Regional rehabilitation services need a pneumatic power assist glove for adults whose right hand is paralysed after a stroke or nerve injury. It opens and closes the hand for exercise and for holding light things. Many of these hands rest half clenched, so one therapist must be able to lay the hand in without forcing it flat. The services buy by open tender, about 400 a year, in size M. Price counts beside fit and safety: this is a middle-priced product.

The clinics already have the pump box. It gives one air line at +50 or -40 kPa, relieved at 60 kPa, with 3 to 5 litres a minute. Its hose ends in a thumb-latch plug. Nothing electrical may sit on the hand, and unplugging must leave the hand slack.

The maker is a small firm that cuts and sews orthopaedic supports. Its machines sew open, flat work and cannot reach inside a closed finger. It can pay for only a few small moulds.

| Need | Target or limit |
|---|---|
| Hand girth; wrist girth | 190 to 210 mm; 155 to 180 mm |
| Knuckle to tip, index to little finger; thumb | 85, 95, 95, 77 mm; 55 mm |
| Finger spacing at the knuckles, fingers slightly spread | 22 to 26 mm |
| Travel from straight: finger knuckle, middle, end joint | 75, 85, 60 deg |
| Travel: thumb knuckle, end joint | 50, 65 deg |
| Speed, in the same order | 40, 60, 40; 40, 45 deg/s |
| Load at each digit's tip | 0.1 kg |
| Bending backward past straight | 15 deg at most |
| Height above the skin | 25 mm at most |
| Mass on the hand | 150 g at most |
| Pressure lost from 50 kPa, air shut in | under 5 kPa a minute |
| Life | 100,000 strokes |
| Putting on, one therapist | 5 minutes |

**Design reasoning**

**1. What a fingertip load asks of each joint**

A load of 0.1 kg is 1 N. On a straight 95 mm finger it asks 0.095 N m at the knuckle, about 0.05 at the middle joint and 0.02 at the end joint. With the finger fully curled the tip is still about 52 mm from the knuckle, so 0.052 N m is needed there. The air line both pushes and sucks, so one actuator can close and open a joint.

**2. Push from the back, one bellows to a joint**

Air muscles on the palm side are the first alternative. At a 10 mm lever, the 220 degrees of a finger's three joints need 38 mm of pull. A muscle that shortens by a quarter must then be about 154 mm long. Kept behind the knuckles, clear of the grip, it runs up the forearm, and suction cannot make it open the hand.

One long bellows per finger also loses. It would stretch over the bones, where nothing bends, and drag the cloth along the skin.

I put a separate bellows over each of the 14 joints, with hollow links between them. The wearer's joint is the hinge. The air line runs 8 mm above the cloth, which puts it 20.5 mm above a finger's knuckle axis, 17 mm above the thumb's, 15 mm above the middle joints and the thumb's end joint, and 14 mm above the fingers' end joints. With 16 mm crests the bellows stand 1.5 + 8 + 8 = 17.5 mm over the skin, and neighbours, 20 mm apart or more, clear each other.

**3. Folds that stretch far and shut in time**

- **Stroke.** A knuckle bellows is 20.7 mm long over a straight joint and 44.5 mm at 75 degrees. I mould it at the 27 degree bend of a resting hand, 30 mm long, so the air moves it either way from there. The other three kinds are moulded at 25, 45 and 50 degrees.
- **Force.** A mean inside diameter of 12.6 mm gives 125 mm², so 6.2 N at 50 kPa. The other kinds give 6.4 to 7.2 N.
- **Material.** Blow-moulded LDPE has a modulus of about 170 MPa and a mean wall of 0.25 mm. Silicone at 2 MPa would need a wall 4.4 times as thick for equal fold stiffness, or 1.1 mm. Two such walls do not fit in a 1.8 mm pitch.
- **Stop.** Shut folds limit how far suction can bend a joint backward. The finger bellows has 21 crests, 1.55 mm wide on the outside of the bend. That makes 32.6 mm, against 31.8 mm over a straight middle joint, so they meet about 2 degrees before straight and flex for the rest.
- **Squirm.** At an estimated rate of 0.14 N/mm, a free knuckle bellows buckles sideways at 2π × 0.14 / 30, or 29 kPa. Tied to the cloth at its thirds it bears 21.3 × 0.14 / 30, or 99 kPa, and 67 kPa at its full 44.5 mm. Both exceed the 60 kPa relief, but the sum takes the ties as rigid, and a rate 11% lower would use up the second margin. Whether the final bellows, tied down, stay in line at full bend and 60 kPa is to be tested.

**4. Cloth that carries the push back**

A bellows that pushes a fingertip forward would push the glove off it. Woven gussets on both sides of the middle and end joints narrow to a 5 mm bridge at the joint's level, so they hardly change length as it bends. Two 1 mm braided stays do this at each knuckle. Neoprene sleeves and tip pockets hold the digits and stretch to fit.

**5. A palm that opens**

A closed glove would need the clenched hand forced flat. This one is a neoprene back with straps.

- The palm strap is 234 mm long, with its hook centred at 206 mm for girths of 190 to 210 mm.
- The side strap folds round the hand's edge and hooks to the palm strap's inner face.
- The wrist strap doubles back through a wire loop. Its hook lands 60 to 10 mm past the stitches on wrists of 155 to 180 mm.

**6. One bar, five chains**

Fourteen separate tubes would bury the hand. Air passes through each chain in series, so five feeds are enough. A 74 × 13 × 12 mm aluminium bar has four M5 ports at 20 mm pitch, fanned by 8 degrees. Its 5 mm gallery is also the tap drill for the M6 fittings at both ends. One end takes the supply, and the other feeds the thumb.

The four feed tubes are 9 mm long. The 4.3 mm barbs in their ends leave 0.4 mm between the noses, and the soft tube lets a finger sway. The coupling has no valve, so unplugging vents the hand. It is a thumb-latch socket, but which size of plug the clinics' hoses have is a question to the buyer.

Filling the chains takes about 73 ml × 1.5 bar less 40 ml × 0.6 bar, or 86 ml of free air. At 3 litres a minute that is 1.7 s, and at 5 it is 1.0 s.

**7. How each family is made**

- **Cloth:** laser cut flat, so shapes cost no tools. The three longer pad sizes are die cut.
- **Bellows:** four kinds, four small blow moulds.
- **Links, inlets and plugs:** turned from LDPE rod. Nine shapes in small numbers do not earn moulds. The same resin as the bellows lets the spigots be heat-fused into the necks.
- **Manifold:** milled, drilled, tapped and nickel plated.
- **Port barbs:** turned brass with a broached hexagon.
- **Bought:** tube, M6 fittings, coupling, O-rings, neck rings, binding, thread, braid for the stays and strap loop.

**8. Assembly and service**

1. Sew the back, straps, bar pad and bands while the work is open.
2. Sew on the pads while the cloth is still flat.
3. Close the stalls with sleeves, pockets and gussets, and tack the stays.
4. On the bench, push rings on the necks, fuse each chain and leak-test it. Lay it on its pads and tack it down by hand, since the machines cannot reach into the closed stalls.
5. Screw the barbs and fittings into the manifold. Fit the feed tubes to the chains, push the manifold's barbs into them and glue the bar to its pad.
6. Tie down the bellows, the plugs and the thumb link, also by hand. Fit the thumb tube, supply tube, kink guard and coupling.
7. Test the whole glove at 50 kPa.

A leaking chain is replaced whole: cut its tacks and ties, and pull it off its tube.

**9. Check against the brief**

Torques are estimates at 50 kPa, after the folds and cloth have taken their share.

| Target | Verdict |
|---|---|
| 0.1 kg at each tip | Missed at full curl. A finger knuckle has 0.15 N m straight but 0.025 fully bent, against 0.052 needed. The middle and ring fingers' middle joints have 0.02 against 0.042. Closing from straight to the resting bend, it isn't shown: a finger knuckle still has 0.115 N m there, against 0.095 at most, but the sums leave out the finger's own weight and stiffness. Opening, it is missed: suction leaves 0.075 N m at a straight finger's knuckle, against 0.095, and 0.035 at the index finger's middle joint, against 0.043. The bellows over the finger knuckles and middle joints must be wider, by an amount still to be worked out with that weight and stiffness counted in; they will take more air |
| Travel | To be tested. Every joint has 0.02 N m or more left at its end, but over a real knuckle the bellows must stretch further, and the last degrees may be lost; the sleeves' linings may take some too. The wider bellows must be sized for that extra stretch |
| Speed | Missed at 3 l/min. The thumb's knuckle must finish in 50 / 40 = 1.25 s, which takes 4.1 l/min. At 5 the box gives 104 ml in that time, against 86, but the wider bellows may use up the 18 ml to spare, and the sum leaves out the hose and the flow losses: to be tested. A question to the buyer: may the hand move more slowly on boxes that cannot keep up? At 3 l/min the thumb's knuckle makes 50 / 1.7 = 29 deg/s, and wider bellows will slow it further |
| Backward bend, 15 deg | To be tested; estimated at 10 deg or less |
| Digit lengths | Met within 1 mm, from the knuckle's axis to the far edge of the tip pocket's loop. The pocket's turned-up toe reaches 7 to 10 mm further, so the fit at the fingertip is to be tested |
| Finger spacing, 22 to 26 mm | Met: the fanned chains lie 23 to 24 mm apart at the knuckles |
| Height, 25 mm | Met: 17.5 mm at the bellows. The wider crests must stay under the 20 mm between neighbours, and so under 1.5 + 20 = 21.5 mm high |
| Mass, 150 g | Met on an estimate of 115 g; to be weighed |
| Hand and wrist girth | Wrist met by the strap's reach; palm fit to be tested |
| Leakage | To be tested on every glove |
| 100,000 strokes | To be tested. Fold strain is estimated at 7 to 8%, and the folds will take a set; what it costs in torque is still to be worked out |
| Putting on in 5 minutes, hand not forced flat | To be tested on clenched hands. The palm is open, but each finger must still be threaded through closed sleeves into its pocket; if that forces it straight, the sleeves must be made to open |
| Slack when unplugged; nothing electrical | Met |
| Middle price | Not costed; parts and handwork must be, before release |

Weak spots that stay open, and must be closed before release:

- Suction leaves only about 0.033 N m to open an end joint, and a very stiff hand may resist more. That resistance must be measured, and the end bellows widened to suit.
- Blow moulding may thin the wall locally below the intended least of 0.22 mm, so the first mouldings need sectioning and a burst test.
- The supply tube may pull off its barb at an estimated 3 N. It needs an anchor on the cuff to take the pull, which isn't in the model yet.
- The little finger's 5 mm sleeve and the other fingers' 7 mm ones press on narrow strips of skin and need a comfort trial. A numb hand cannot report a sore, so these sleeves must also get a wider lining, soft on the skin but firm enough to spread the pull, sized by measuring the pressure on the skin; it may cost the fingers some bend.

The model that follows still has the narrower bellows and the unlined sleeves. I will not release it until both are changed, the weak spots are closed, the tests are passed, the cost is worked out and the buyer has answered on speed and on the plug.

design.py (build123d, millimetres) builds the pieces and their assembly, and ends with product, the parts list, where each made piece names the folder of its shop programs. Its other words: bodies: what moves as one, the first standing still; joins: how the copies of a body hold; joints: a tree, each at 0 in the pose drawn; cables: drawn only; order: each copy with the way it comes from, and how far; show: about six seconds of the product at work; stands: false if it is held, hung or bolted down; tube: a soft hose that may be pinched shut; slings: cloth or cord fast to two bodies; yearly: how many are made in a year; spec: the ratings, loads, sizes and flows of such a product; drives: what moves each axis; tools: tool points with their payload. Part 1 of 2:

FILE: design.py
"""Pneumatic right hand, size M: an open-palm neoprene wrap with a bellows over each of 14 finger joints."""
from collections import namedtuple
from math import asin, atan2, cos, degrees, pi, radians, sin, tan

from build123d import *

# ---------------------------------------------------------------- sizes
# x runs across the hand to the little finger and y to the fingertips, from the middle of the manifold.
BACK_Z, BACK_PITCH = 66, 18
CLOTH, BAND = 1.5, 1        # jersey-faced super-stretch neoprene; the bands over the finger joints are thinner, and stretch more easily
STRAP_T, PAD_T = 2, 3       # the neoprene of the two hand straps, and of the pads
TAPE = 1                    # gussets, hook tape and each leaf of the binding
LINK_D = 10
CHAIN_H = PAD_T + LINK_D / 2    # the air passage over the cloth: the links lie on their pads, and the bellows' crests on the cloth

# Manifold
BAR_L, BAR_W, BAR_H = 74, 13, 12
BAR_CORNER, BAR_NOSE, BAR_EDGE = 1, 3, 0.4      # the front corner at the thumb's end is round
BAR_PAD_L, BAR_PAD_W = 68, 10                   # the bar is glued on a neoprene pad that is sewn down
PORT_PITCH, FAN_STEP = 20, 8                    # the fingers spread by 8 degrees each
M5, M5_PITCH, M5_CORE = 5, 0.8, 4.2
M6, M6_PITCH = 6, 1
GALLERY_D, GALLERY_Y, GALLERY_TAP = 5, -1.5, 6.5        # the tap drill of the end ports runs on as the gallery
PORT_DEPTH, PORT_TAP, PORT_SEAT = 10.1, 8.8, 7

# Barbs: the diameters of shank, crest and nose, the whole length, that of the cone, and the bore
Barb = namedtuple("Barb", "shank crest nose length cone bore")
FEED_BARB = Barb(4.2, 4.8, 3.8, 4.3, 2.3, 2.4)  # for polyurethane tube 6 x 4
TUBE_BARB = Barb(3, 3.4, 2.5, 6, 3, 1.5)        # for polyurethane tube 4 x 2.5
FEED_D, FEED_BORE, FEED_L = 6, 4, 9             # the short tube from a port to its finger's first link

# Port barb: it seats on a 90 degree cone, an O-ring in its relief seals it, and a 2 mm hexagon key drives it
COLLAR_D, COLLAR_OUT = 10, 2.2
STUD_L, THREAD_END, RELIEF_D, RELIEF_W = 7.5, -2.6, 3.8, 1.5
KEY_AF, KEY_L = 2, 4
O_RING, GLAND_D = 1, 5.3                        # O-ring 3.5 x 1, squeezed by a quarter in a plain counterbore

# Bellows: blow-moulded LDPE, about 170 MPa, from four moulds. Each is moulded at the bend of a resting hand, so that the air
# need only move it to either side of that. The knuckles' folds are coarse.
# Those of the finger and tip bellows are shallow, nearly shut, and as fine as the blow mould will form them
CREST_D, NECK_D = 16, 9
WALL, NECK_BORE, NECK_L = 0.22, 8.2, 2          # the least wall; it is blown to a mean of 0.25, which the rates below count with


class Bellows(namedtuple("Bellows", "folds pitch bend root crest back groove tie")):
    """root: the diameter in the grooves; crest, back: a crest's width on the inside and on the outside of the bend; groove: its width outside;
    tie: the groove, counted from each end, that is tied down."""
    span = property(lambda self: self.folds * self.pitch)
    radius = property(lambda self: self.span / radians(self.bend))


# The shut folds are the stop against suction. The crests of the finger and tip bellows widen toward the outside of the bend, and meet there
# as the joint comes straight
# The end bellows, over a finger's last joint, is short to suit the middle phalanx,
# and its folds are deeper, so that fewer of them give the stroke
BELLOWS = {"Knuckle bellows": Bellows(12, 2.5, 27, 10, 1.5, 1.5, 0.8, 4),
           "Finger bellows": Bellows(21, 1.8, 25, 12, 1.3, 1.55, 0.35, 7),
           "Tip bellows": Bellows(18, 1.8, 45, 12, 1.12, 1.25, 0.35, 6),
           "End bellows": Bellows(10, 2.3, 50, 10.5, 1, 1, 0.35, 3)}
# Two ties of clear monofilament hold each bellows down on the cloth at its thirds, so that it cannot squirm
TIE_D, TIES = 0.25, {"Knuckle bellows": "Knuckle tie", "Finger bellows": "Finger tie", "Tip bellows": "Finger tie", "End bellows": "End tie"}

# Links: hourglasses, turned from natural LDPE rod. Each spigot is heat-fused into a bellows' neck (a socket weld, in one resin),
# so a chain is one sealed body with nothing to creep. A link's length is that from one bellows' last fold to the next one's first.
Link = namedtuple("Link", "length waist flare pad")
LINKS = {"Long link": Link(20, 6, 4, "Long pad"), "Medium link": Link(14, 6, 3.5, "Anchor pad"), "Short link": Link(10, 7, 2, "Short pad"),
         # over a finger's middle phalanx the link is a plain collar between two necks
         "Collar link": Link(7, LINK_D, 0, "Collar pad"), "Little link": Link(5, LINK_D, 0, "Little pad")}
RIM, LINK_BORE, LEAD_IN = 0.6, 2.8, 0.3
# The ends of a chain take the whole push. The port links bear on the manifold; the thumb link and the plugs lie on their pads with a long land.
Inlet = namedtuple("Inlet", "barb seat flare land pad")
INLETS = {"Port link": Inlet(FEED_BARB, FEED_D, 1.8, 2, "Anchor pad"), "Thumb link": Inlet(TUBE_BARB, 4.5, 3, 6, "Short pad")}
Plug = namedtuple("Plug", "length pad")
PLUG_R, PLUGS = 3, {"Tip plug": Plug(10, "Anchor pad"), "End plug": Plug(16, "Long pad")}
# These have one ring only, so a second tie, this far from the end of the land, keeps suction from tipping them off their pads
LAND_TIE_IN = 1
THUMB_LINK_HOLE, DRILL_POINT = 9, 118           # the thumb link's bore is opened so deep to that of the other links
# A plain welded ring is pushed on each neck before it is fused, and backs the thin wall. A link is bar-tacked through pad and cloth at its rings.
RING_WIRE = 1
PAD_W, PAD_R, NARROW_PAD_R, PAD_CLEAR = 18, 3, 1.5, 0.5
PADS = {"Long pad": 19, "Anchor pad": 13, "Short pad": 9, "Collar pad": 6, "Little pad": 4}

# Digits: the bellows, links, plug, bands and sleeves from the knuckle outward. From the knuckle to the tip the fingers are 85, 95, 95 and 77 long,
# and the thumb 55. A finger's middle phalanx is 0.6 of its first, as in a hand. The sleeves are 54 to 70 round, and stretch.
Digit = namedtuple("Digit", "inlet bellows links plug bands sleeves")
LONG_FINGER = Digit("Port link", ("Knuckle bellows", "Finger bellows", "End bellows"), ("Long link", "Collar link"), "End plug",
                    ("Middle band", "End band"), ("Root sleeve", "Narrow sleeve", "Tip pocket"))
INDEX_FINGER = LONG_FINGER._replace(bellows=("Knuckle bellows", "Tip bellows", "End bellows"), bands=("Short band", "End band"))
LITTLE_FINGER = INDEX_FINGER._replace(links=("Medium link", "Little link"), bands=("Little band", "End band"),
                                      sleeves=("Sleeve", "Little sleeve", "Little pocket"))
THUMB = Digit("Thumb link", ("Finger bellows", "Tip bellows"), ("Short link",), "Tip plug", ("Long band", "Tip band"), ("Thumb sleeve", "Thumb pocket"))
DIGITS = {"index": INDEX_FINGER, "middle": LONG_FINGER, "ring": LONG_FINGER, "little": LITTLE_FINGER, "thumb": THUMB}
FINGERS = ("index", "middle", "ring", "little")
SWAY = {"index": 2, "middle": 3, "ring": 4, "little": 2}
FINGER_TRAVEL = {"MP": 75, "PIP": 85, "DIP": 60}                # from straight
THUMB_TRAVEL = {"MP": 50, "IP": 65}
# The wearer's joints are the axes. Each lies under the skin by the radius of the bone's head and the tendon over it
FINGER_DEPTH, THUMB_DEPTH = {"MP": 11, "PIP": 6, "DIP": 5}, {"MP": 8, "IP": 6}
THUMB_AT, THUMB_RUN = (-100, -11), 168          # the thumb's first fold on the flat pattern

# A roll starts on the line through (x, y), square to the way that the cloth runs on; a positive turn is away from its face.
Roll = namedtuple("Roll", "x y run turn radius")

# Finger cloth: a blue band on the back, and under it a black stall of sleeves, gussets and a pocket. All are cut flat.
DIGIT_W = 20
BUTT, BAND_NOSE = 1, 5                          # a band begins 1 before its bellows; its round end's middle lies 5 short of a plug's length
# Each band lies under a bellows, and under the link or plug beyond it.
BANDS = {"Long band": ("Finger bellows", "Short link"), "Middle band": ("Finger bellows", "Collar link"),
         "Short band": ("Tip bellows", "Collar link"), "Little band": ("Tip bellows", "Little link"),
         "Tip band": ("Tip bellows", "Tip plug"), "End band": ("End bellows", "End plug")}
# A sleeve on a middle phalanx is as long as its link, and so clears both joints. Lengths along the digit, and depths
Stall = namedtuple("Stall", "length depth")
SLEEVE_L, POCKET_L, THUMB_POCKET_L, POCKET_R = 10, 14, 8, 4
SLEEVES = {"Thumb sleeve": Stall(SLEEVE_L, 22), "Root sleeve": Stall(SLEEVE_L, 19), "Sleeve": Stall(SLEEVE_L, 16),
           "Narrow sleeve": Stall(LINKS["Collar link"].length, 16), "Little sleeve": Stall(LINKS["Little link"].length, 14)}
POCKETS = {"Thumb pocket": Stall(THUMB_POCKET_L, 18), "Tip pocket": Stall(POCKET_L, 14), "Little pocket": Stall(POCKET_L, 12)}
# Woven gussets, which do not stretch, join the sleeves on both sides. They narrow to a bridge level with the wearer's joint, so they
# keep their length as it bends: they carry the bellows' push back, and hold the pocket on the fingertip.
GUSSET_H, GUSSET_BRIDGE = 9, 5
GUSSETS = {"Finger bellows": "Long gusset", "Tip bellows": "Short gusset", "End bellows": "End gusset"}
STAY_D, STAY_IN = 1, 12                         # the stays under the back, and how far behind a chain's first fold they are tacked

# The back of the hand wraps round the hand in five rolls.
SHELL = (Roll(55, 0, -24, 53, 17), Roll(82, 0, -24, 109, 11),
         Roll(-62, 0, 209, 12, 50), Roll(-86, 0, 209, 63, 11), Roll(-131, 0, 219, 112, 11))
CUFF_UNDER, CUFF_TOP, CUFF_CORNER = (-81, -121), (5, -78), (56, -119)
PATCH_UNDER, PATCH_WEB, PATCH_INDEX = (-126, -60), (-78, -25), (-45, -17)
PATCH_MIDDLE, PATCH_RING, PATCH_LITTLE, PATCH_FLAP = (-18, -15), (-2, -17), (9, -23), (12, -39)
WEB_NOTCH, FLAP_TIP = (-61, 22), (50, 18)
WEB_INDEX, WEB_MIDDLE, WEB_LITTLE = (-26, 67), (4, 67), (31, 62)        # the seams between the fingers end at the webs
CUFF_EDGE = (CUFF_UNDER, (-58, -100), (-37, -82), (-17, -75), CUFF_TOP, (32, -92), (46, -106), CUFF_CORNER)
PATCH_EDGE = (PATCH_UNDER, (-100, -37), PATCH_WEB, PATCH_INDEX, PATCH_MIDDLE, PATCH_RING, PATCH_LITTLE, PATCH_FLAP, (9, -57), CUFF_TOP)
FLAP_EDGE = (CUFF_CORNER, (64, -95), (69, -69), (74, -52), (74, -36), (67, -21), (57, -4), FLAP_TIP)
THUMB_SEAM = (PATCH_INDEX, (-53, -1), WEB_NOTCH)
INDEX_SEAM = (PATCH_MIDDLE, (-21, 14), (-23, 44), WEB_INDEX)
MIDDLE_SEAM = (PATCH_RING, (1, 25), WEB_MIDDLE)
RING_SEAM = (PATCH_LITTLE, (15, -8), (22, 19), (25, 36), WEB_LITTLE)
FLAP_SEAM = (PATCH_FLAP, (26, -23), (40, -6), (48, 7), FLAP_TIP)
INDEX_SIDE, LITTLE_SIDE = ((-57, 35), (-53, 52)), ((50, 34), (52, 47))
WEB_EDGE, WEB_SEAM, THUMB_UNDER = ((-88, 6), (-77, 17), (-68, 24)), ((-88, -13),), ((-116, -41),)
WEB_DART = ((-78, -3), (-65, 18))
BINDING_W, BINDING_PUFF = 8, 0.3
STITCH_W, STITCH_PITCH, THREAD_W, THREAD_H, SEAM_LAP = 1.2, 2.6, 0.9, 0.4, 1.5
KNUCKLE_SEAM = 22                               # from this y on the seams cross the knuckles, in stretch stitch

# Wrist strap: loop-faced, and stitched to the thumb side by its first 10 mm. It goes through the loop on the side flap, which laps
# over the patch's edge, and back on to the black patch. The loop reaches the stitches at 145 of girth, so on a wrist of
# 155 to 180 the hook's middle lands 60 to 10 past them, and the patch goes on to 85.
WRIST_W, WRIST_AT, WRIST_TAIL, WRIST_RUN = 20, -98, 3, 72
WRIST_HOOK = 90                                 # from the strap's root
STRAP_HOOK_W, STRAP_HOOK_L = 16, 24
# Palm strap: from the thumb's web across the palm and round the little finger's side, on to the patch. It holds the back of the
# glove down on a hand of 190 to 210 girth. Its inner face is loop, for the side strap's hook
PALM_W, PALM_L, PALM_NOSE, PALM_HOOK, PALM_AT, PALM_RUN = 20, 234, 3, 206, (-47, 4), 174
PALM_DRAPE = (Roll(0, 13, 90, 144, 18), Roll(0, 80, 44, 60, 12), Roll(0, 134, 134, -92, 13), Roll(0, 219, 90, 20, 34))
# Side strap: sewn into the patch's seam and under the back, and hanging open beside the flap. It is folded round the edge of the hand,
# and the palm strap closes over its hook
SIDE_W, SIDE_L, SIDE_NOSE, SIDE_HOOK, SIDE_AT, SIDE_RUN = 20, 116, 10, 87, (-3, -23), 46
SIDE_DRAPE = (Roll(0, 37, 105, 58, 12), Roll(0, 61, 65, -46, 8))
LOOP_WIRE, LOOP_W, LOOP_L, LOOP_R = 2, 11, 23, 2.5
LOOP_AT, LOOP_RUN, LOOP_SWING = 11, -35, 5
TAB_W, TAB_L, TAB_LEG, EYE_R, EYE_CLOSE = 17, 11, 8, 1, 52

# Tubes: polyurethane 4 x 2.5, on standard M6 barbs
TUBE_D, TUBE_BORE, GUARD_D, GUARD_L = 4, 2.5, 6, 16
FITTING_AF, FITTING_HEX, FITTING_STUD = 8, 2, 5
FITTING_BARB = Barb(2.8, 3.1, 2.4, 6, 3, 1.6)                   # of the bought fittings and the coupling
SUPPLY_WAY = ((64, -5, 66), (78, -7, 55), (91, -11, 38), (104, -19, 21), (116, -34, 10), (123, -51, 7))
THUMB_WAY = ((-56, -8, 72), (-82, -22, 68))     # no bend is under three diameters
COUPLING_D, COUPLING_L, COUPLING_AT, COUPLING_RUN = 13, 24, (130, -72), -68

# ---------------------------------------------------------------- cloth: from the flat pattern to the hand
Pattern = namedtuple("Pattern", "sides rolls thickness", defaults=((), CLOTH))


def heading(angle):
    return Vector(cos(radians(angle)), sin(radians(angle)))


def neutral(radius, thickness):
    """Where in the thickness a rolled sheet keeps its length."""
    return 0.38 if radius <= thickness else 0.43 if radius <= 3 * thickness else 0.5


def allowance(roll, thickness=CLOTH):
    return radians(abs(roll.turn)) * (roll.radius + neutral(roll.radius, thickness) * thickness)


def lay(point, height, rolls, thickness=CLOTH):
    """Where a point of the flat pattern, at a height over the cloth's face, lies once the cloth is rolled."""
    flat = Vector(point)
    spot = flat + Vector(0, 0, height)
    for roll in reversed(rolls):
        way, width = heading(roll.run), allowance(roll, thickness)
        gone = min((flat - Vector(roll.x, roll.y)).dot(way), width)
        if gone > 0:
            centre = Vector(roll.x, roll.y, -roll.radius - thickness if roll.turn > 0 else roll.radius)
            spot = centre + (spot - centre - way * gone).rotate(Axis((0, 0, 0), (-way.Y, way.X, 0)), roll.turn * gone / width)
    return spot


def on_cloth(point, run, rolls, thickness=CLOTH):
    """The place on the cloth's face at a point of the pattern: y along the run, z out of the face."""
    spot = lay(point, 0, rolls, thickness)
    across = lay(Vector(point) + heading(run - 90) * 0.01, 0, rolls, thickness) - spot
    up = lay(point, 1, rolls, thickness) - spot
    return Location(Plane(spot, across - up * across.dot(up), up))


def curve(*points):
    return Edge.make_line(*points) if len(points) == 2 else Edge.make_spline([Vector(p) for p in points])


def stretch(points, start, end):
    """The part of a pattern line between two of its points."""
    line = curve(*points)
    return line.trim(*sorted(line.param_at_point(p) for p in (start, end)))


def run_round(sides, counts):
    """Points along each side of a pattern, all running the same way round it."""
    rows = [side.positions([i / count for i in range(count + 1)]) for side, count in zip(sides, counts * 2)]
    apart = lambda spot, row: min((spot - row[0]).length, (spot - row[-1]).length)
    if apart(rows[0][0], rows[1]) < apart(rows[0][-1], rows[1]):
        rows[0].reverse()
    for before, row in zip(rows, rows[1:]):
        if (row[-1] - before[-1]).length < (row[0] - before[-1]).length:
            row.reverse()
    return rows


def between(outer, inner):
    """The solid between two nets of points."""
    faces = [Shell.make_loft([Wire([Edge.make_spline(row, parameters=range(len(row)))]) for row in net]).face() for net in (outer, inner)]
    rims = [Face.make_surface_from_curves(a, b) for a, b in zip(faces[0].edges(), faces[1].edges())]
    return Solid(Shell(faces + rims)).fix()


def draped(pattern, across, along):
    """A four-sided panel as it lies on the hand, on a net of so many meshes each way."""
    near, right, far, left = run_round(pattern.sides, (across, along))
    far, left = far[::-1], left[::-1]
    net = []
    for j in range(along + 1):
        row = [a + (b - a) * (j / along) for a, b in zip(near, far)]
        net.append([p + (left[j] - row[0]) * (1 - i / across) + (right[j] - row[-1]) * (i / across) for i, p in enumerate(row)])
    return between(*([[lay(p, height, pattern.rolls, pattern.thickness) for p in line] for line in zip(*net)] for height in (0, -pattern.thickness)))


def strip(width, steps, thickness=CLOTH, round_end=False):
    """The pattern of a strip along y. A step is a straight length, or a roll as (turn, inner radius)."""
    rolls, length, half = [], 0, width / 2
    for step in steps:
        if isinstance(step, tuple):
            rolls.append(Roll(0, length, 90, *step))
        length += allowance(rolls[-1], thickness) if isinstance(step, tuple) else step
    return Pattern(tongue(half, 0, length, half * round_end), tuple(rolls), thickness)


def tongue(half, start, end, nose=0):
    tip = Edge.make_three_point_arc((half, end), (0, end + nose), (-half, end)) if nose else curve((half, end), (-half, end))
    return curve((-half, start), (half, start)), curve((half, start), (half, end)), tip, curve((-half, end), (-half, start))


def rolled(pattern):
    """A strip whose rolls are all square to it: its side view, extruded across."""
    (_, side, tip, _), rolls, thickness = pattern
    half, length = (side @ 1).X, (side @ 1).Y
    marks = sorted({0, length, *(round(r.y + w, 6) for r in rolls for w in (0, allowance(r, thickness)))})
    marks = [a for a, b in zip(marks, marks[1:]) if b - a > 0.01] + [length]
    spot = lambda y, height: tuple(lay((0, y), height, rolls, thickness))[1:]
    with BuildPart() as part:
        with BuildSketch(Plane.YZ):
            with BuildLine():
                for height in (0, -thickness):
                    for a, b in zip(marks, marks[1:]):
                        if any(abs(r.y - a) < 0.01 for r in rolls):
                            ThreePointArc(spot(a, height), spot((a + b) / 2, height), spot(b, height))
                        else:
                            Line(spot(a, height), spot(b, height))
                for y in (0, length):
                    Line(spot(y, 0), spot(y, -thickness))
            make_face()
        extrude(amount=half, both=True)
        if tip.geom_type == GeomType.CIRCLE:
            with Locations(on_cloth((0, length), 90, rolls, thickness)):
                Cylinder(half, thickness, align=(Align.CENTER, Align.CENTER, Align.MAX))
    return part.part


def flat_cut(pattern):
    with BuildPart() as part:
        with BuildSketch():
            make_face(pattern.sides)
        extrude(amount=pattern.thickness, dir=(0, 0, -1))
    return part.part


def panel(pattern, across, along):
    solid = draped(pattern, across, along)
    with BuildPart() as part:
        add(solid)
    return part.part


# ---------------------------------------------------------------- the skeleton
BACK = Pos(0, 0, BACK_Z) * Rot(BACK_PITCH, 0, 0)
BAR = BACK * Pos(0, 0, CHAIN_H)
PORTS = [Pos((i - 1.5) * PORT_PITCH, BAR_W / 2, 0) * Rot(0, 0, (1.5 - i) * FAN_STEP) for i in range(4)]
FIRST_FOLD = COLLAR_OUT + FEED_L + INLETS["Port link"].flare + INLETS["Port link"].land + NECK_L


def along(bellows, distance):
    """The place on a bellows' centre line, measured from its first fold."""
    run = min(max(distance, 0), bellows.span)
    return Pos(0, 0, -bellows.radius) * Rot(-bellows.bend * run / bellows.span, 0, 0) * Pos(0, distance - run, bellows.radius)


def flat_root(digit):
    """A digit's first fold on the flat pattern."""
    if digit == "thumb":
        return Pos(*THUMB_AT) * Rot(0, 0, THUMB_RUN - 90)
    swivel = COLLAR_OUT + FEED_L / 2
    return PORTS[FINGERS.index(digit)] * Pos(0, swivel, 0) * Rot(0, 0, -SWAY[digit]) * Pos(0, FIRST_FOLD - swivel, 0)


def seats_of(digit):
    """The place of the first fold of each of a digit's bellows."""
    seats = [BACK * (on_cloth(THUMB_AT, THUMB_RUN, SHELL) if digit == "thumb" else flat_root(digit)) * Pos(0, 0, CHAIN_H)]
    for name, link in zip(DIGITS[digit].bellows, DIGITS[digit].links):
        seats.append(seats[-1] * along(BELLOWS[name], BELLOWS[name].span + LINKS[link].length))
    return seats


SEATS = {digit: seats_of(digit) for digit in DIGITS}


def pivot(bellows, lever):
    """The wearer's joint, from a bellows' first fold: it lies as far under the link behind as under the link ahead."""
    return Pos(0, (bellows.radius - lever) * tan(radians(bellows.bend) / 2), -lever)


def cloth_turn(name, thickness):
    """The turn and the inner radius of the cloth under a bellows."""
    return BELLOWS[name].bend, BELLOWS[name].radius - CHAIN_H - thickness


def knuckle(finger):
    """The roll of a finger's panel over its knuckle."""
    root = flat_root(finger)
    return Roll(root.position.X, root.position.Y, 90 + root.orientation.Z, *cloth_turn(DIGITS[finger].bellows[0], CLOTH))


def butt_end(digit):
    """The left and right corner of the pattern where a digit's first band is sewn on."""
    reach = 0 if digit == "thumb" else allowance(knuckle(digit)) + LINKS[DIGITS[digit].links[0]].length
    return [tuple((flat_root(digit) * Pos(side * DIGIT_W / 2, reach - BUTT, 0)).position)[:2] for side in (-1, 1)]


def lines(*points):
    return [curve(a, b) for a, b in zip(points, points[1:])]


# ---------------------------------------------------------------- cloth pieces
def loop_patch_pattern():
    return Pattern((stretch(CUFF_EDGE, CUFF_UNDER, CUFF_TOP), stretch(PATCH_EDGE, PATCH_LITTLE, CUFF_TOP),
                    stretch(PATCH_EDGE, PATCH_UNDER, PATCH_LITTLE), curve(PATCH_UNDER, CUFF_UNDER)), SHELL)


def side_flap_pattern():
    return Pattern((stretch(CUFF_EDGE, CUFF_TOP, CUFF_CORNER), curve(*FLAP_EDGE), curve(*FLAP_SEAM), stretch(PATCH_EDGE, PATCH_FLAP, CUFF_TOP)), SHELL)


def thumb_panel_pattern():
    left, right = butt_end("thumb")
    return Pattern((stretch(PATCH_EDGE, PATCH_UNDER, PATCH_WEB), curve(right, *WEB_SEAM, PATCH_WEB), curve(right, left),
                    curve(left, *THUMB_UNDER, PATCH_UNDER)), SHELL)


def web_panel_pattern():
    right = butt_end("thumb")[1]
    return Pattern((stretch(PATCH_EDGE, PATCH_WEB, PATCH_INDEX), curve(*THUMB_SEAM), curve(right, *WEB_EDGE, WEB_NOTCH),
                    curve(right, *WEB_SEAM, PATCH_WEB)), SHELL)


def finger_panel_pattern(finger, start, end, left_side, right_side):
    """A panel from the patch's edge over the knuckle. Each side is a seam, and the points that the edge goes through from there to the butt."""
    corners = butt_end(finger)
    left, right = (Wire([curve(*seam), curve(seam[-1], *more, corner)]) for (seam, more), corner in zip((left_side, right_side), corners))
    return Pattern((stretch(PATCH_EDGE, start, end), right, curve(*corners), left), (knuckle(finger),))


def index_panel_pattern():
    return finger_panel_pattern("index", PATCH_INDEX, PATCH_MIDDLE, (THUMB_SEAM, INDEX_SIDE), (INDEX_SEAM, ()))


def middle_panel_pattern():
    return finger_panel_pattern("middle", PATCH_MIDDLE, PATCH_RING, (INDEX_SEAM, ()), (MIDDLE_SEAM, ()))


def ring_panel_pattern():
    return finger_panel_pattern("ring", PATCH_RING, PATCH_LITTLE, (MIDDLE_SEAM, ()), (RING_SEAM, ()))


def little_panel_pattern():
    return finger_panel_pattern("little", PATCH_LITTLE, PATCH_FLAP, (RING_SEAM, ()), (FLAP_SEAM, LITTLE_SIDE))


def band_pattern(band):
    """The back of a digit over a joint and the phalanx beyond it, concentric with the bellows."""
    bellows, beyond = BANDS[band]
    tip = beyond in PLUGS
    return strip(DIGIT_W, (BUTT, cloth_turn(bellows, BAND), PLUGS[beyond].length - BAND_NOSE if tip else LINKS[beyond].length - BUTT), BAND, tip)


def sleeve_pattern(name):
    length, depth = SLEEVES[name]
    wall = depth - DIGIT_W / 2
    return strip(length, (wall, (180, DIGIT_W / 2 - CLOTH), wall))


def pocket_strips(name):
    """A pocket's loop, the tongue that turns up from its floor round the fingertip, and the root of that tongue on the loop's pattern."""
    length, depth = POCKETS[name]
    wall, floor, corner = depth - POCKET_R - CLOTH, DIGIT_W - 2 * (POCKET_R + CLOTH), (90, POCKET_R)
    loop = strip(length, (wall, corner, floor, corner, wall))
    return loop, strip(floor - TAPE, (TAPE, (180, depth / 2 - CLOTH), TAPE)), (length / 2, (loop.sides[1] @ 1).Y / 2)


def pocket_pattern(name):
    loop, toe, (x, y) = pocket_strips(name)
    half, reach = (toe.sides[1] @ 1).X, x + (toe.sides[1] @ 1).Y
    outline = lines((-x, 0), (x, 0), (x, y - half), (reach, y - half), (reach, y + half), (x, y + half), (x, 2 * y), (-x, 2 * y), (-x, 0))
    return Pattern(tuple(outline), (*loop.rolls, toe.rolls[0]._replace(x=x + TAPE, y=y, run=0)))


def gusset_pattern(name, depth=FINGER_DEPTH["PIP"]):
    """The side of a stall over a joint, seen from the side: x along the digit from the bellows' first fold, and y up."""
    bellows, skin = BELLOWS[name], CHAIN_H + BAND
    joint = pivot(bellows, skin + depth) * Rot(-bellows.bend / 2, 0, 0)
    at = lambda place, height: tuple((place * Pos(0, 0, height)).position)[1:]
    top, bottom = (Edge.make_three_point_arc(at(Pos(), -drop), at(joint, rise), at(along(bellows, bellows.span), -drop))
                   for drop, rise in ((skin, GUSSET_BRIDGE / 2), (skin + GUSSET_H, -GUSSET_BRIDGE / 2)))
    return Pattern((top, curve(top @ 1, bottom @ 1), bottom, curve(bottom @ 0, top @ 0)), (), TAPE)


def end_gusset_pattern():
    return gusset_pattern("End bellows", FINGER_DEPTH["DIP"])


def side_strap_pattern():
    return Pattern(tongue(SIDE_W / 2, 0, SIDE_L - SIDE_NOSE, SIDE_NOSE), SIDE_DRAPE, STRAP_T)


def wrist_strap_pattern():
    return strip(WRIST_W, (WRIST_TAIL, (SHELL[-1].turn, SHELL[-1].radius + CLOTH), WRIST_RUN), round_end=True)


def palm_strap_pattern():
    return Pattern(tongue(PALM_W / 2, 0, PALM_L - PALM_NOSE, PALM_NOSE), PALM_DRAPE, STRAP_T)


def loop_tab_pattern():
    """Webbing doubled round the strap loop and closed to an eye."""
    return strip(TAB_W, (TAB_L, (180 + EYE_CLOSE, EYE_R), 1.05 * TAPE, (-EYE_CLOSE, TAPE), TAB_LEG), TAPE)


def rounded_pattern(width, length, radius, thickness):
    with BuildSketch() as outline:
        RectangleRounded(width, length, radius)
    return Pattern(tuple(outline.sketch.wire().order_edges()), (), thickness)


def pad_pattern(name):
    return rounded_pattern(PAD_W, PADS[name], PAD_R if PADS[name] > 2 * PAD_R else NARROW_PAD_R, PAD_T)


def bar_pad_pattern():
    return rounded_pattern(BAR_PAD_L, BAR_PAD_W, PAD_R, CHAIN_H - BAR_H / 2)


def strap_hook_pattern():
    return rounded_pattern(STRAP_HOOK_W, STRAP_HOOK_L, PAD_R, TAPE)


def make_loop_patch():
    return panel(loop_patch_pattern(), 40, 40)


def make_side_flap():
    return panel(side_flap_pattern(), 36, 36)


def make_thumb_panel():
    return panel(thumb_panel_pattern(), 20, 20)


def make_web_panel():
    return panel(web_panel_pattern(), 24, 24)


def make_index_panel():
    return panel(index_panel_pattern(), 10, 44)


def make_middle_panel():
    return panel(middle_panel_pattern(), 6, 36)


def make_ring_panel():
    return panel(ring_panel_pattern(), 6, 36)


def make_little_panel():
    return panel(little_panel_pattern(), 10, 44)


def make_long_band():
    return rolled(band_pattern("Long band"))


def make_middle_band():
    return rolled(band_pattern("Middle band"))


def make_short_band():
    return rolled(band_pattern("Short band"))


def make_little_band():
    return rolled(band_pattern("Little band"))


def make_tip_band():
    return rolled(band_pattern("Tip band"))


def make_end_band():
    return rolled(band_pattern("End band"))


def make_thumb_sleeve():
    return rolled(sleeve_pattern("Thumb sleeve"))


def make_root_sleeve():
    return rolled(sleeve_pattern("Root sleeve"))


def make_sleeve():
    return rolled(sleeve_pattern("Sleeve"))


def make_narrow_sleeve():
    return rolled(sleeve_pattern("Narrow sleeve"))


def make_little_sleeve():
    return rolled(sleeve_pattern("Little sleeve"))


def make_long_gusset():
    return flat_cut(gusset_pattern("Finger bellows"))


def make_short_gusset():
    return flat_cut(gusset_pattern("Tip bellows"))


def make_end_gusset():
    return flat_cut(end_gusset_pattern())


def make_side_strap():
    return panel(side_strap_pattern(), 12, 70)


def make_wrist_strap():
    return rolled(wrist_strap_pattern())


def make_palm_strap():
    return panel(palm_strap_pattern(), 6, 90)


def make_loop_tab():
    return rolled(loop_tab_pattern())


def make_long_pad():
    return flat_cut(pad_pattern("Long pad"))


def make_anchor_pad():
    return flat_cut(pad_pattern("Anchor pad"))


def make_short_pad():
    return flat_cut(pad_pattern("Short pad"))


def make_collar_pad():
    return flat_cut(pad_pattern("Collar pad"))


def make_little_pad():
    return flat_cut(pad_pattern("Little pad"))


def make_bar_pad():
    return flat_cut(bar_pad_pattern())


def make_strap_hook():
    return flat_cut(strap_hook_pattern())


def pocket(name):
    loop, toe, root = pocket_strips(name)
    solids = rolled(loop), on_cloth(root, 0, loop.rolls) * rolled(toe)
    with BuildPart() as part:
        add(solids)
    return part.part


def make_tip_pocket():
    return pocket("Tip pocket")


def make_little_pocket():
    return pocket("Little pocket")


def make_thumb_pocket():
    return pocket("Thumb pocket")


# ---------------------------------------------------------------- binding, thread and loop, as sewn
def binding(edge):
    """Fold-over tape round an edge that has the cloth on its left."""
    line, mid, fold = curve(*edge), -CLOTH / 2, CLOTH / 2 + TAPE
    nose = [(-fold * sin(radians(a)) + CLOTH / 2 - BINDING_PUFF, fold * cos(radians(a))) for a in (0, 45, 90)]
    outer = [(BINDING_W, fold - 2 * BINDING_PUFF), (BINDING_W - 2, fold + BINDING_PUFF / 2), (BINDING_W / 2, fold + BINDING_PUFF), (2, fold + BINDING_PUFF), *nose]
    inner = [(u, CLOTH / 2) for u in (BINDING_W, BINDING_W - 2, BINDING_W / 2, 2, CLOTH / 2)] + [(0, CLOTH / 2), (-BINDING_PUFF, 0)]
    stations = [(line @ (i / 48), (line % (i / 48)).rotate(Axis.Z, 90)) for i in range(49)]
    return between(*([[lay(p + left * u, mid + v, SHELL) for u, v in half + [(u, -v) for u, v in half[-2::-1]]] for p, left in stations] for half in (outer, inner)))


def make_cuff_binding():
    solid = binding(CUFF_EDGE)
    with BuildPart() as part:
        add(solid)
    return part.part


def make_flap_binding():
    line = curve(*FLAP_EDGE)
    start = (BINDING_W + TAPE) / line.length
    solid = binding([line @ (start + (1 - start) * i / 16) for i in range(17)])
    with BuildPart() as part:
        add(solid)
    return part.part


def zigzag(line, start=0.0, end=0.0, sunk=0.0, rolls=SHELL):
    """A zigzag seam along a pattern line, but for a length at each end."""
    # the stitches go through the cloth; only their run on its face is drawn
    count = round((line.length - start - end) / STITCH_PITCH * 2)
    sections = []
    for i in range(count + 1):
        at = (start + (line.length - start - end) * i / count) / line.length
        way = line % at
        middle = line @ at + way.rotate(Axis.Z, 90) * (STITCH_W / 2 * (-1) ** i)
        place = on_cloth(middle, Vector(1, 0).get_signed_angle(way, Vector(0, 0, 1)), rolls) * Pos(0, 0, THREAD_H / 2 - sunk) * Rot(90, 0, 0)
        sections.append(Wire.make_rect(THREAD_W, THREAD_H, Plane(place)))
    solid = Solid.make_loft(sections, ruled=True)
    with BuildPart() as part:
        add(solid, clean=False)
    return part.part


def back_seam(seam):
    """A seam between two fingers, from a stitch on the patch as far as the knuckles."""
    line = curve(*seam)
    return zigzag(Wire([curve(line @ 0 - (line % 0) * SEAM_LAP, line @ 0), line]), end=seam[-1][1] - KNUCKLE_SEAM + 0.2)


def knuckle_seam(seam, finger):
    """Its run over a finger's knuckle to the web, in stretch stitch."""
    line = curve(*seam)
    return zigzag(line, line.length - seam[-1][1] + KNUCKLE_SEAM, rolls=(knuckle(finger),))


def make_thumb_seam():
    return zigzag(curve(*THUMB_SEAM), STITCH_PITCH / 2, 1)


def make_index_seam():
    return back_seam(INDEX_SEAM)


def make_middle_seam():
    return back_seam(MIDDLE_SEAM)


def make_ring_seam():
    return back_seam(RING_SEAM)


def make_index_knuckle_seam():
    return knuckle_seam(INDEX_SEAM, "middle")


def make_middle_knuckle_seam():
    return knuckle_seam(MIDDLE_SEAM, "ring")


def make_ring_knuckle_seam():
    return knuckle_seam(RING_SEAM, "ring")


def make_flap_seam():
    return zigzag(curve(*FLAP_SEAM), 2 * STITCH_PITCH, 3 * BINDING_W)


def make_patch_seam():
    return zigzag(curve(*PATCH_EDGE), STITCH_W, BINDING_W + STITCH_W, THREAD_H / 2)


def make_web_seam():
    return zigzag(curve(*WEB_DART))


def make_strap_loop():
    with BuildPart() as part:
        with BuildLine() as way:
            FilletPolyline((0, 0), (0, LOOP_L / 2), (LOOP_W, LOOP_L / 2), (LOOP_W, 0), radius=LOOP_R)
        with BuildSketch(Plane.XZ):
            Circle(LOOP_WIRE / 2)
        sweep(path=way.wire())
        mirror(about=Plane.XZ)
    return part.part


# ---------------------------------------------------------------- bellows
def wall_line(bellows, side, face):
    """Points along the top (1) or the bottom (-1) of a bellows' outer (1) or inner (-1) face, from neck to neck. Three lie on the
    arc of each crest and groove. The grooves are alike all round, and the straight flanks between the arcs fan with the bend."""
    def centre(distance, radius):
        spot = (along(bellows, distance) * Pos(0, 0, side * radius)).position
        return Vector(spot.Y, side * spot.Z)

    neck, inset = (NECK_D / 2, 0) if face > 0 else (NECK_BORE / 2, WALL)
    width = bellows.back if side > 0 else bellows.crest
    crest = ((CREST_D - width) / 2, width / 2 - inset)
    groove = ((bellows.root + bellows.groove) / 2, -bellows.groove / 2 - inset)
    throat = (neck - groove[1], groove[1])
    arcs = [(centre(i * bellows.pitch / 2, middle), radius) for i, (middle, radius) in enumerate([throat, *[crest, groove] * (bellows.folds - 1), crest, throat])]
    flanks = [atan2((b - a).Y, (b - a).X) - asin((near - far) / (b - a).length) for (a, near), (b, far) in zip(arcs, arcs[1:])]
    ways = [0, *map(degrees, flanks), -side * bellows.bend]
    points = [middle + heading(way + 90) * radius for (middle, radius), into, out in zip(arcs, ways, ways[1:]) for way in (into, (into + out) / 2, out)]
    return [Vector(0, p.X, side * p.Y) for p in (centre(-NECK_L, neck), *points, centre(bellows.span + NECK_L, neck))]


def bellows_skin(name, face):
    """One face of a bellows, and its two rims. It is lofted from the top line round to the bottom line, and mirrored."""
    top, bottom = (wall_line(BELLOWS[name], side, face) for side in (1, -1))
    ribs = [[(a + b + (a - b) * cos(pi * i / 8) + Vector((a - b).length * sin(pi * i / 8), 0, 0)) / 2 for a, b in zip(top, bottom)] for i in range(9)]
    edges = lambda rib: [curve(*rib[:2]), *(edge for k in range(1, len(rib) - 1, 3) for edge in (Edge.make_three_point_arc(*rib[k:k + 3]), curve(*rib[k + 2:k + 4])))]
    half = [Shell.make_loft([Wire([edge]) for edge in row]).face() for row in zip(*map(edges, ribs))]
    rims = [half[end].edges().sort_by_distance(ribs[4][end])[0] for end in (0, -1)]
    return half + [patch.mirror(Plane.YZ) for patch in half], [Wire([rim, rim.mirror(Plane.YZ)]) for rim in rims]


def folded(name):
    (outside, outer_rims), (inside, inner_rims) = bellows_skin(name, 1), bellows_skin(name, -1)
    solid = Solid(Shell(outside + inside + [Face(outer, [inner]) for outer, inner in zip(outer_rims, inner_rims)])).fix()
    with BuildPart() as part:
        add(solid, clean=False)
    return part.part


def make_knuckle_bellows():
    return folded("Knuckle bellows")


def make_finger_bellows():
    return folded("Finger bellows")


def make_tip_bellows():
    return folded("Tip bellows")


def make_end_bellows():
    return folded("End bellows")


def tie(bellows):
    """A turn of thread in a groove, and its stitch down to the cloth."""
    with BuildPart() as part:
        Torus((bellows.root + TIE_D) / 2, TIE_D / 2, rotation=(90, 0, 0))
        with BuildSketch(Plane.XY.offset(-CHAIN_H)):
            Rectangle(2 * TIE_D, 0.8 * TIE_D)
        extrude(amount=CHAIN_H - (bellows.root + TIE_D) / 2)
    return part.part


def make_knuckle_tie():
    return tie(BELLOWS["Knuckle bellows"])


def make_finger_tie():
    return tie(BELLOWS["Finger bellows"])


def make_end_tie():
    return tie(BELLOWS["End bellows"])


# ---------------------------------------------------------------- links and rings
# Each stands along z on the face of a rim, and that rim's spigot points down.
SPIGOT = [(NECK_BORE / 2 - LEAD_IN, -NECK_L), (NECK_BORE / 2, LEAD_IN - NECK_L), (NECK_BORE / 2, 0), (LINK_D / 2, 0)]


def barb_profile(barb, foot):
    """Radius and place along a barb, from its foot to its nose."""
    crest = foot + barb.length - barb.cone
    return [(barb.shank / 2, foot), (barb.shank / 2, crest), (barb.crest / 2, crest), (barb.nose / 2, foot + barb.length)]


def link_profile(name):
    link = LINKS[name]
    half = [*SPIGOT, (LINK_D / 2, RIM), (link.waist / 2, RIM + link.flare)] if link.flare else SPIGOT
    return half + [(r, link.length - 2 * NECK_L - z) for r, z in half[::-1]]


def inlet_profile(name):
    barb, seat, flare, land, _ = INLETS[name]
    return [*SPIGOT, (LINK_D / 2, land), (seat / 2, land + flare), *barb_profile(barb, land + flare)]


def plug_profile(name):
    return [*SPIGOT, (LINK_D / 2, PLUGS[name].length)]


def turned(profile, bore):
    with BuildPart() as part:
        with BuildSketch(Plane.XZ):
            Polygon((bore / 2, profile[0][1]), *profile, (bore / 2, profile[-1][1]), align=None)
        revolve(axis=Axis.Z)
    return part.part


def make_long_link():
    return turned(link_profile("Long link"), LINK_BORE)


def make_medium_link():
    return turned(link_profile("Medium link"), LINK_BORE)


def make_short_link():
    return turned(link_profile("Short link"), LINK_BORE)


def make_collar_link():
    return turned(link_profile("Collar link"), LINK_BORE)


def make_little_link():
    return turned(link_profile("Little link"), LINK_BORE)


def make_port_link():
    return turned(inlet_profile("Port link"), FEED_BARB.bore)


def make_thumb_link():
    body = turned(inlet_profile("Thumb link"), TUBE_BARB.bore)
    with BuildPart() as part:
        add(body)
        with BuildSketch(Plane.XZ):
            radius, floor = LINK_BORE / 2, THUMB_LINK_HOLE - NECK_L
            Polygon((0, -NECK_L), (radius, -NECK_L), (radius, floor), (0, floor + radius / tan(radians(DRILL_POINT / 2))), align=None)
        revolve(axis=Axis.Z, mode=Mode.SUBTRACT)
    return part.part


def domed(name):
    body = turned(plug_profile(name), 0)
    with BuildPart() as part:
        add(body)
        fillet(part.edges().group_by(Axis.Z)[-1], PLUG_R)
    return part.part


def make_tip_plug():
    return domed("Tip plug")


def make_end_plug():
    return domed("End plug")


def make_land_tie():
    # it is stitched through pad and cloth; only its turn round the land is drawn
    with BuildPart() as part:
        Torus((LINK_D + TIE_D) / 2, TIE_D / 2, rotation=(90, 0, 0))
    return part.part


def make_neck_ring():
    with BuildPart() as part:
        Torus((NECK_D + RING_WIRE) / 2, RING_WIRE / 2, rotation=(90, 0, 0))
    return part.part


# ---------------------------------------------------------------- manifold and fittings
def bar_outline():
    with BuildSketch() as outline:
        Rectangle(BAR_L, BAR_W)
        nose = outline.vertices().group_by(Axis.X)[0].sort_by(Axis.Y)[-1]
        others = [tuple(v) for v in outline.vertices() if v != nose]
        fillet(nose, BAR_NOSE)
        fillet([v for v in outline.vertices() if tuple(v) in others], BAR_CORNER)
    return outline.sketch


BAR_ENDS = [Pos(side * BAR_L / 2, GALLERY_Y, 0) * Rot(0, 0, -90 * side) for side in (1, -1)]


def make_manifold():
    outline = bar_outline()
    with BuildPart() as part:
        extrude(outline, amount=BAR_H / 2, both=True)
        chamfer(part.edges().group_by(Axis.Z)[0] + part.edges().group_by(Axis.Z)[-1], BAR_EDGE)
        with Locations(BAR_ENDS[0] * Rot(-90, 0, 0)):
            Hole(GALLERY_D / 2)
        with Locations(*(end * Rot(-90, 0, 0) for end in BAR_ENDS)):
            CounterSinkHole(M6 / 2, M6 / 2 + BAR_EDGE, GALLERY_TAP, 90)
        with Locations(*(port * Pos(0, 1, 0) * Rot(-90, 0, 0) for port in PORTS)):
            Hole(M5_CORE / 2, PORT_DEPTH + 1)
            Hole(M5 / 2, PORT_TAP + 1)
            CounterSinkHole(GLAND_D / 2, PORT_SEAT / 2 + 1, 1 - THREAD_END, 90)
    return part.part


def port_barb_profile():
    """Radius and height, from the stud's end to the stem's. The cone's gauge circle lies at z = 0."""
    foot, cone = THREAD_END + RELIEF_W, (COLLAR_D - PORT_SEAT) / 2
    return [(M5 / 2 - 0.6, -STUD_L), (M5 / 2, 0.6 - STUD_L), (M5 / 2, THREAD_END), (RELIEF_D / 2, THREAD_END), (RELIEF_D / 2, foot),
            (PORT_SEAT / 2 + foot, foot), (COLLAR_D / 2, cone), (COLLAR_D / 2, COLLAR_OUT - 0.3), (COLLAR_D / 2 - 0.3, COLLAR_OUT),
            *barb_profile(FEED_BARB, COLLAR_OUT)]


def make_port_barb():
    top, bore = COLLAR_OUT + FEED_BARB.length, FEED_BARB.bore / 2
    with BuildPart() as part:
        with BuildSketch(Plane.XZ):
            Polygon((bore, -STUD_L), *port_barb_profile(), (0, top), (0, top - KEY_L), (bore, top - KEY_L), align=None)
        revolve(axis=Axis.Z)
        with BuildSketch(Plane.XY.offset(top)):
            RegularPolygon(KEY_AF / 2, 6, major_radius=False)
        extrude(amount=-KEY_L, mode=Mode.SUBTRACT)
    return part.part


def make_port_seal():
    """As it sits, stretched on the stud's relief."""
    with BuildPart() as part:
        Torus((RELIEF_D + O_RING) / 2, O_RING / 2)
    return part.part

def make_tube_fitting():
    """A standard M6 barb for 4 x 2.5 tube, along y from its seat, with a captive gasket under the hexagon."""
    with BuildPart() as part:
        with BuildSketch():
            Polygon((0, -FITTING_STUD), (M6 / 2 - 0.5, -FITTING_STUD), (M6 / 2, 0.5 - FITTING_STUD), (M6 / 2, FITTING_HEX),
                    *barb_profile(FITTING_BARB, FITTING_HEX), (0, FITTING_HEX + FITTING_BARB.length), align=None)
        revolve(axis=Axis.Y)
        with BuildSketch(Plane.XZ):
            RegularPolygon(FITTING_AF / 2, 6, major_radius=False)
        extrude(amount=-FITTING_HEX)
        with Locations(Plane.XZ):
            Hole(FITTING_BARB.bore / 2)
    return part.part


COUPLING = Pos(*COUPLING_AT, COUPLING_D / 2) * Rot(0, 0, COUPLING_RUN + 90)
THUMB_INLET = SEATS["thumb"][0] * Rot(0, 0, 180) * Pos(0, NECK_L + INLETS["Thumb link"].land + INLETS["Thumb link"].flare, 0)
SUPPLY_SEAT, THUMB_SEAT = (BAR * end * Pos(0, FITTING_HEX, 0) for end in BAR_ENDS)


def ahead(place, distance):
    return (place * Pos(0, distance, 0)).position


def tube_way(start, points, end):
    """From one seat to another, straight over each barb."""
    first, last = curve(start.position, ahead(start, FITTING_BARB.length)), curve(ahead(end, FITTING_BARB.length), end.position)
    return Wire([first, Edge.make_spline([first @ 1, *map(Vector, points), last @ 0], [first % 1, last % 0]), last])


def tube(way, outside, bore):
    # a tube swells by a quarter of its bore over a barb, and the kink guard grips it there; it is drawn at its free size
    with BuildPart() as part:
        with BuildSketch(Plane(way @ 0, z_dir=way % 0)):
            Circle(outside / 2)
            Circle(bore / 2, mode=Mode.SUBTRACT)
        sweep(path=way)
    return part.part


def supply_way():
    return tube_way(SUPPLY_SEAT, SUPPLY_WAY, COUPLING)


def make_supply_tube():
    return tube(supply_way(), TUBE_D, TUBE_BORE)


def make_kink_guard():
    return tube(supply_way().trim(0, GUARD_L / supply_way().length), GUARD_D, TUBE_D)


def feed_tube(finger):
    knee = Vector(0, FEED_L / 2)
    return tube(FilletPolyline((0, 0), knee, knee + heading(90 - SWAY[finger]) * (FEED_L / 2), radius=3 * FEED_D).wire(), FEED_D, FEED_BORE)


def make_index_feed_tube():
    return feed_tube("index")


def make_middle_feed_tube():
    return feed_tube("middle")


def make_ring_feed_tube():
    return feed_tube("ring")


def make_little_feed_tube():
    return feed_tube("little")


def make_thumb_tube():
    return tube(tube_way(THUMB_SEAT, THUMB_WAY, THUMB_INLET), TUBE_D, TUBE_BORE)


def make_coupling():
    """The socket of a thumb-latch coupling: its barb along y, its mouth toward the pump box. It has no valve, so unplugging vents the hand."""
    radius, bore = COUPLING_D / 2, FITTING_BARB.bore / 2
    with BuildPart() as part:
        with BuildSketch():
            Polygon((bore, FITTING_BARB.length), *barb_profile(FITTING_BARB, 0)[::-1], (3.5, 0), (4.5, -6), (radius, -12), (radius, 0.5 - COUPLING_L), (radius - 0.5, -COUPLING_L), (4, -COUPLING_L),
                    (3.5, 0.5 - COUPLING_L), (3.5, -12), (bore, -9), align=None)
        revolve(axis=Axis.Y)
        with BuildSketch(Plane.XY.offset(radius - 1.5)):
            with Locations((0, 6 - COUPLING_L)):
                RectangleRounded(8, 10, 3)
        extrude(amount=4)
        fillet(part.edges().group_by(Axis.Z)[-1], 1)
    return part.part


# ---------------------------------------------------------------- where each copy lies, and what holds it
PLACES, BODIES, JOINS, JOINTS, SLINGS, DRIVES = {}, {"hand": []}, [], [], [], []
SEWING, PADDING, CLOSING, AIR, CHAINS, TUBES, STAYS, TOOLS, LOADS = ([] for _ in range(9))

# Air: there is one rail, of +50 kPa to close the hand and -40 kPa to open it, with a relief valve at 60 kPa. Its pump (3 to 5 litres a minute),
# valves, pressure sensor and stop button are in a box of their own; no wire goes to the glove. The way is coupling, supply tube, gallery,
# then four feed tubes and the thumb tube, and each chain in series through its links.
# The torque in N m that is left once the folds and the cloth have taken theirs:
#                            closing at 50 kPa                opening at -40 kPa
#                            straight   as drawn   fully bent       at straight
#   finger MP                  0.15       0.115       0.025            0.075
#   middle and ring PIP        0.13       0.09        0.02             0.06
#   index and little PIP       0.16       0.085       0.04             0.035
#   DIP                        0.13       0.08        0.065            0.033
#   thumb MP                   0.15       0.105       0.065            0.065
#   thumb IP                   0.16       0.085       0.06             0.035
# The drives are rated as drawn, where the folds are slack: at the working pressure, and at the relief's.
PRESSURE, RELIEF = 0.05, 0.06                   # N/mm2
GRIP = {"MP": 45, "PIP": 65, "DIP": 55, "IP": 60}
TORQUE = {("MP", "Knuckle bellows"): (0.115, 0.14), ("PIP", "Finger bellows"): (0.09, 0.11), ("PIP", "Tip bellows"): (0.085, 0.105),
          ("DIP", "End bellows"): (0.08, 0.095), ("MP", "Finger bellows"): (0.105, 0.125), ("IP", "Tip bellows"): (0.085, 0.105)}
SPEED = {"MP": 40, "PIP": 60, "DIP": 40, "IP": 45}


def way_of(place, x, y, z):
    return list((place * Pos(x, y, z)).position - place.position)


def put(steps, piece, place, body="hand", comes=(0, 0, 1), how="sew", on=(), **step):
    """Places a copy, joins it to what it sits on, and notes the way it comes in, in its own coordinates."""
    PLACES.setdefault(piece, []).append(place)
    copy = f"{piece}-{len(PLACES[piece])}"
    BODIES.setdefault(body, []).append(copy)
    JOINS.extend([copy, other, how] for other in on)
    steps.append({"put": [copy], **(step or {"from": way_of(place, *comes), "travel": 30})})
    return copy


PATCH = put(SEWING, "Loop patch", BACK)
FLAP = put(SEWING, "Side flap", BACK, on=[PATCH])
WEB = put(SEWING, "Web panel", BACK, on=[PATCH])
PANELS = {"thumb": put(SEWING, "Thumb panel", BACK, comes=(-1, 0.5, 0), on=[PATCH, WEB])}
for finger, beside in zip(FINGERS, ([WEB], [], [], [FLAP])):
    PANELS[finger] = put(SEWING, f"{finger.title()} panel", BACK, f"{finger} first", on=[PATCH, *beside])
put(SEWING, "Cuff binding", BACK, on=[PATCH, FLAP], in_place="opened")
HEM = put(SEWING, "Flap binding", BACK, on=[FLAP], in_place="opened")

CURL = SHELL[-1]
WRIST = BACK * on_cloth(Vector(CURL.x, CURL.y) + heading(CURL.run - 90) * WRIST_AT - heading(CURL.run) * WRIST_TAIL, CURL.run, SHELL) * Pos(0, 0, CLOTH)
STRAP = put(SEWING, "Wrist strap", WRIST, comes=(0, 1, 1), on=[PATCH])
put(SEWING, "Strap hook", WRIST * on_cloth((0, WRIST_HOOK), 90, wrist_strap_pattern().rolls) * Pos(0, 0, TAPE), on=[STRAP])
PALM = BACK * Pos(*PALM_AT, -CLOTH) * Rot(0, 0, PALM_RUN - 90)
STRAP = put(SEWING, "Palm strap", PALM, comes=(0, 0, -1), on=[PANELS["index"], WEB], path=[way_of(PALM, 0, 0, -3), way_of(PALM, 60, 0, 0)])
put(SEWING, "Strap hook", PALM * on_cloth((0, PALM_HOOK), 90, PALM_DRAPE, STRAP_T) * Pos(0, 0, -STRAP_T), comes=(0, 0, -1), on=[STRAP])
SIDE = BACK * Pos(*SIDE_AT, -CLOTH) * Rot(0, 0, SIDE_RUN - 90)
STRAP = put(SEWING, "Side strap", SIDE, comes=(0, 0, -1), on=[PATCH, PANELS["ring"], PANELS["little"]])
put(SEWING, "Strap hook", SIDE * on_cloth((0, SIDE_HOOK), 90, SIDE_DRAPE, STRAP_T) * Pos(0, 0, TAPE), on=[STRAP])

HEM_AT = curve(*FLAP_EDGE).position_at(LOOP_AT, PositionMode.LENGTH)
TAB = BACK * on_cloth(HEM_AT - heading(LOOP_RUN) * (TAB_LEG / 2), LOOP_RUN, SHELL) * Pos(0, -TAB_LEG / 2, -CLOTH - TAPE - BINDING_PUFF)
LOOP = put(SEWING, "Strap loop", TAB * Pos(0, TAB_L, -TAPE - EYE_R) * Rot(-LOOP_SWING, 0, 0) * Rot(0, 0, 90), comes=(1, 0, 0))
JOINS.append([put(SEWING, "Loop tab", TAB, on=[HEM], in_place="wound"), LOOP, "linked"])

put(SEWING, "Thumb seam", BACK, on=[WEB, PANELS["index"]], in_place="threaded")
put(SEWING, "Patch seam", BACK, on=[PATCH, FLAP], in_place="threaded")
put(SEWING, "Web seam", BACK, on=[WEB], in_place="threaded")
put(SEWING, "Flap seam", BACK, on=[FLAP, PANELS["little"]], in_place="threaded")
for left, right, carrier in zip(FINGERS, FINGERS[1:], ("middle", "ring", "ring")):
    put(SEWING, f"{left.title()} seam", BACK, on=[PATCH, PANELS[left], PANELS[right]], in_place="threaded")
    seam = put(SEWING, f"{left.title()} knuckle seam", BACK, f"{carrier} first", on=[PANELS[carrier]], in_place="threaded")
    SLINGS.append([seam, "hand", f"{carrier} first"])
BAR_PAD = put(SEWING, "Bar pad", BAR * Pos(0, 0, -BAR_H / 2), on=list(map(PANELS.get, FINGERS)))

FORWARD, BACKWARD = Rot(-90, 0, 0), Rot(90, 0, 0)       # a turned piece, laid along a chain
INLET_OF, TIP_OF = {}, {}
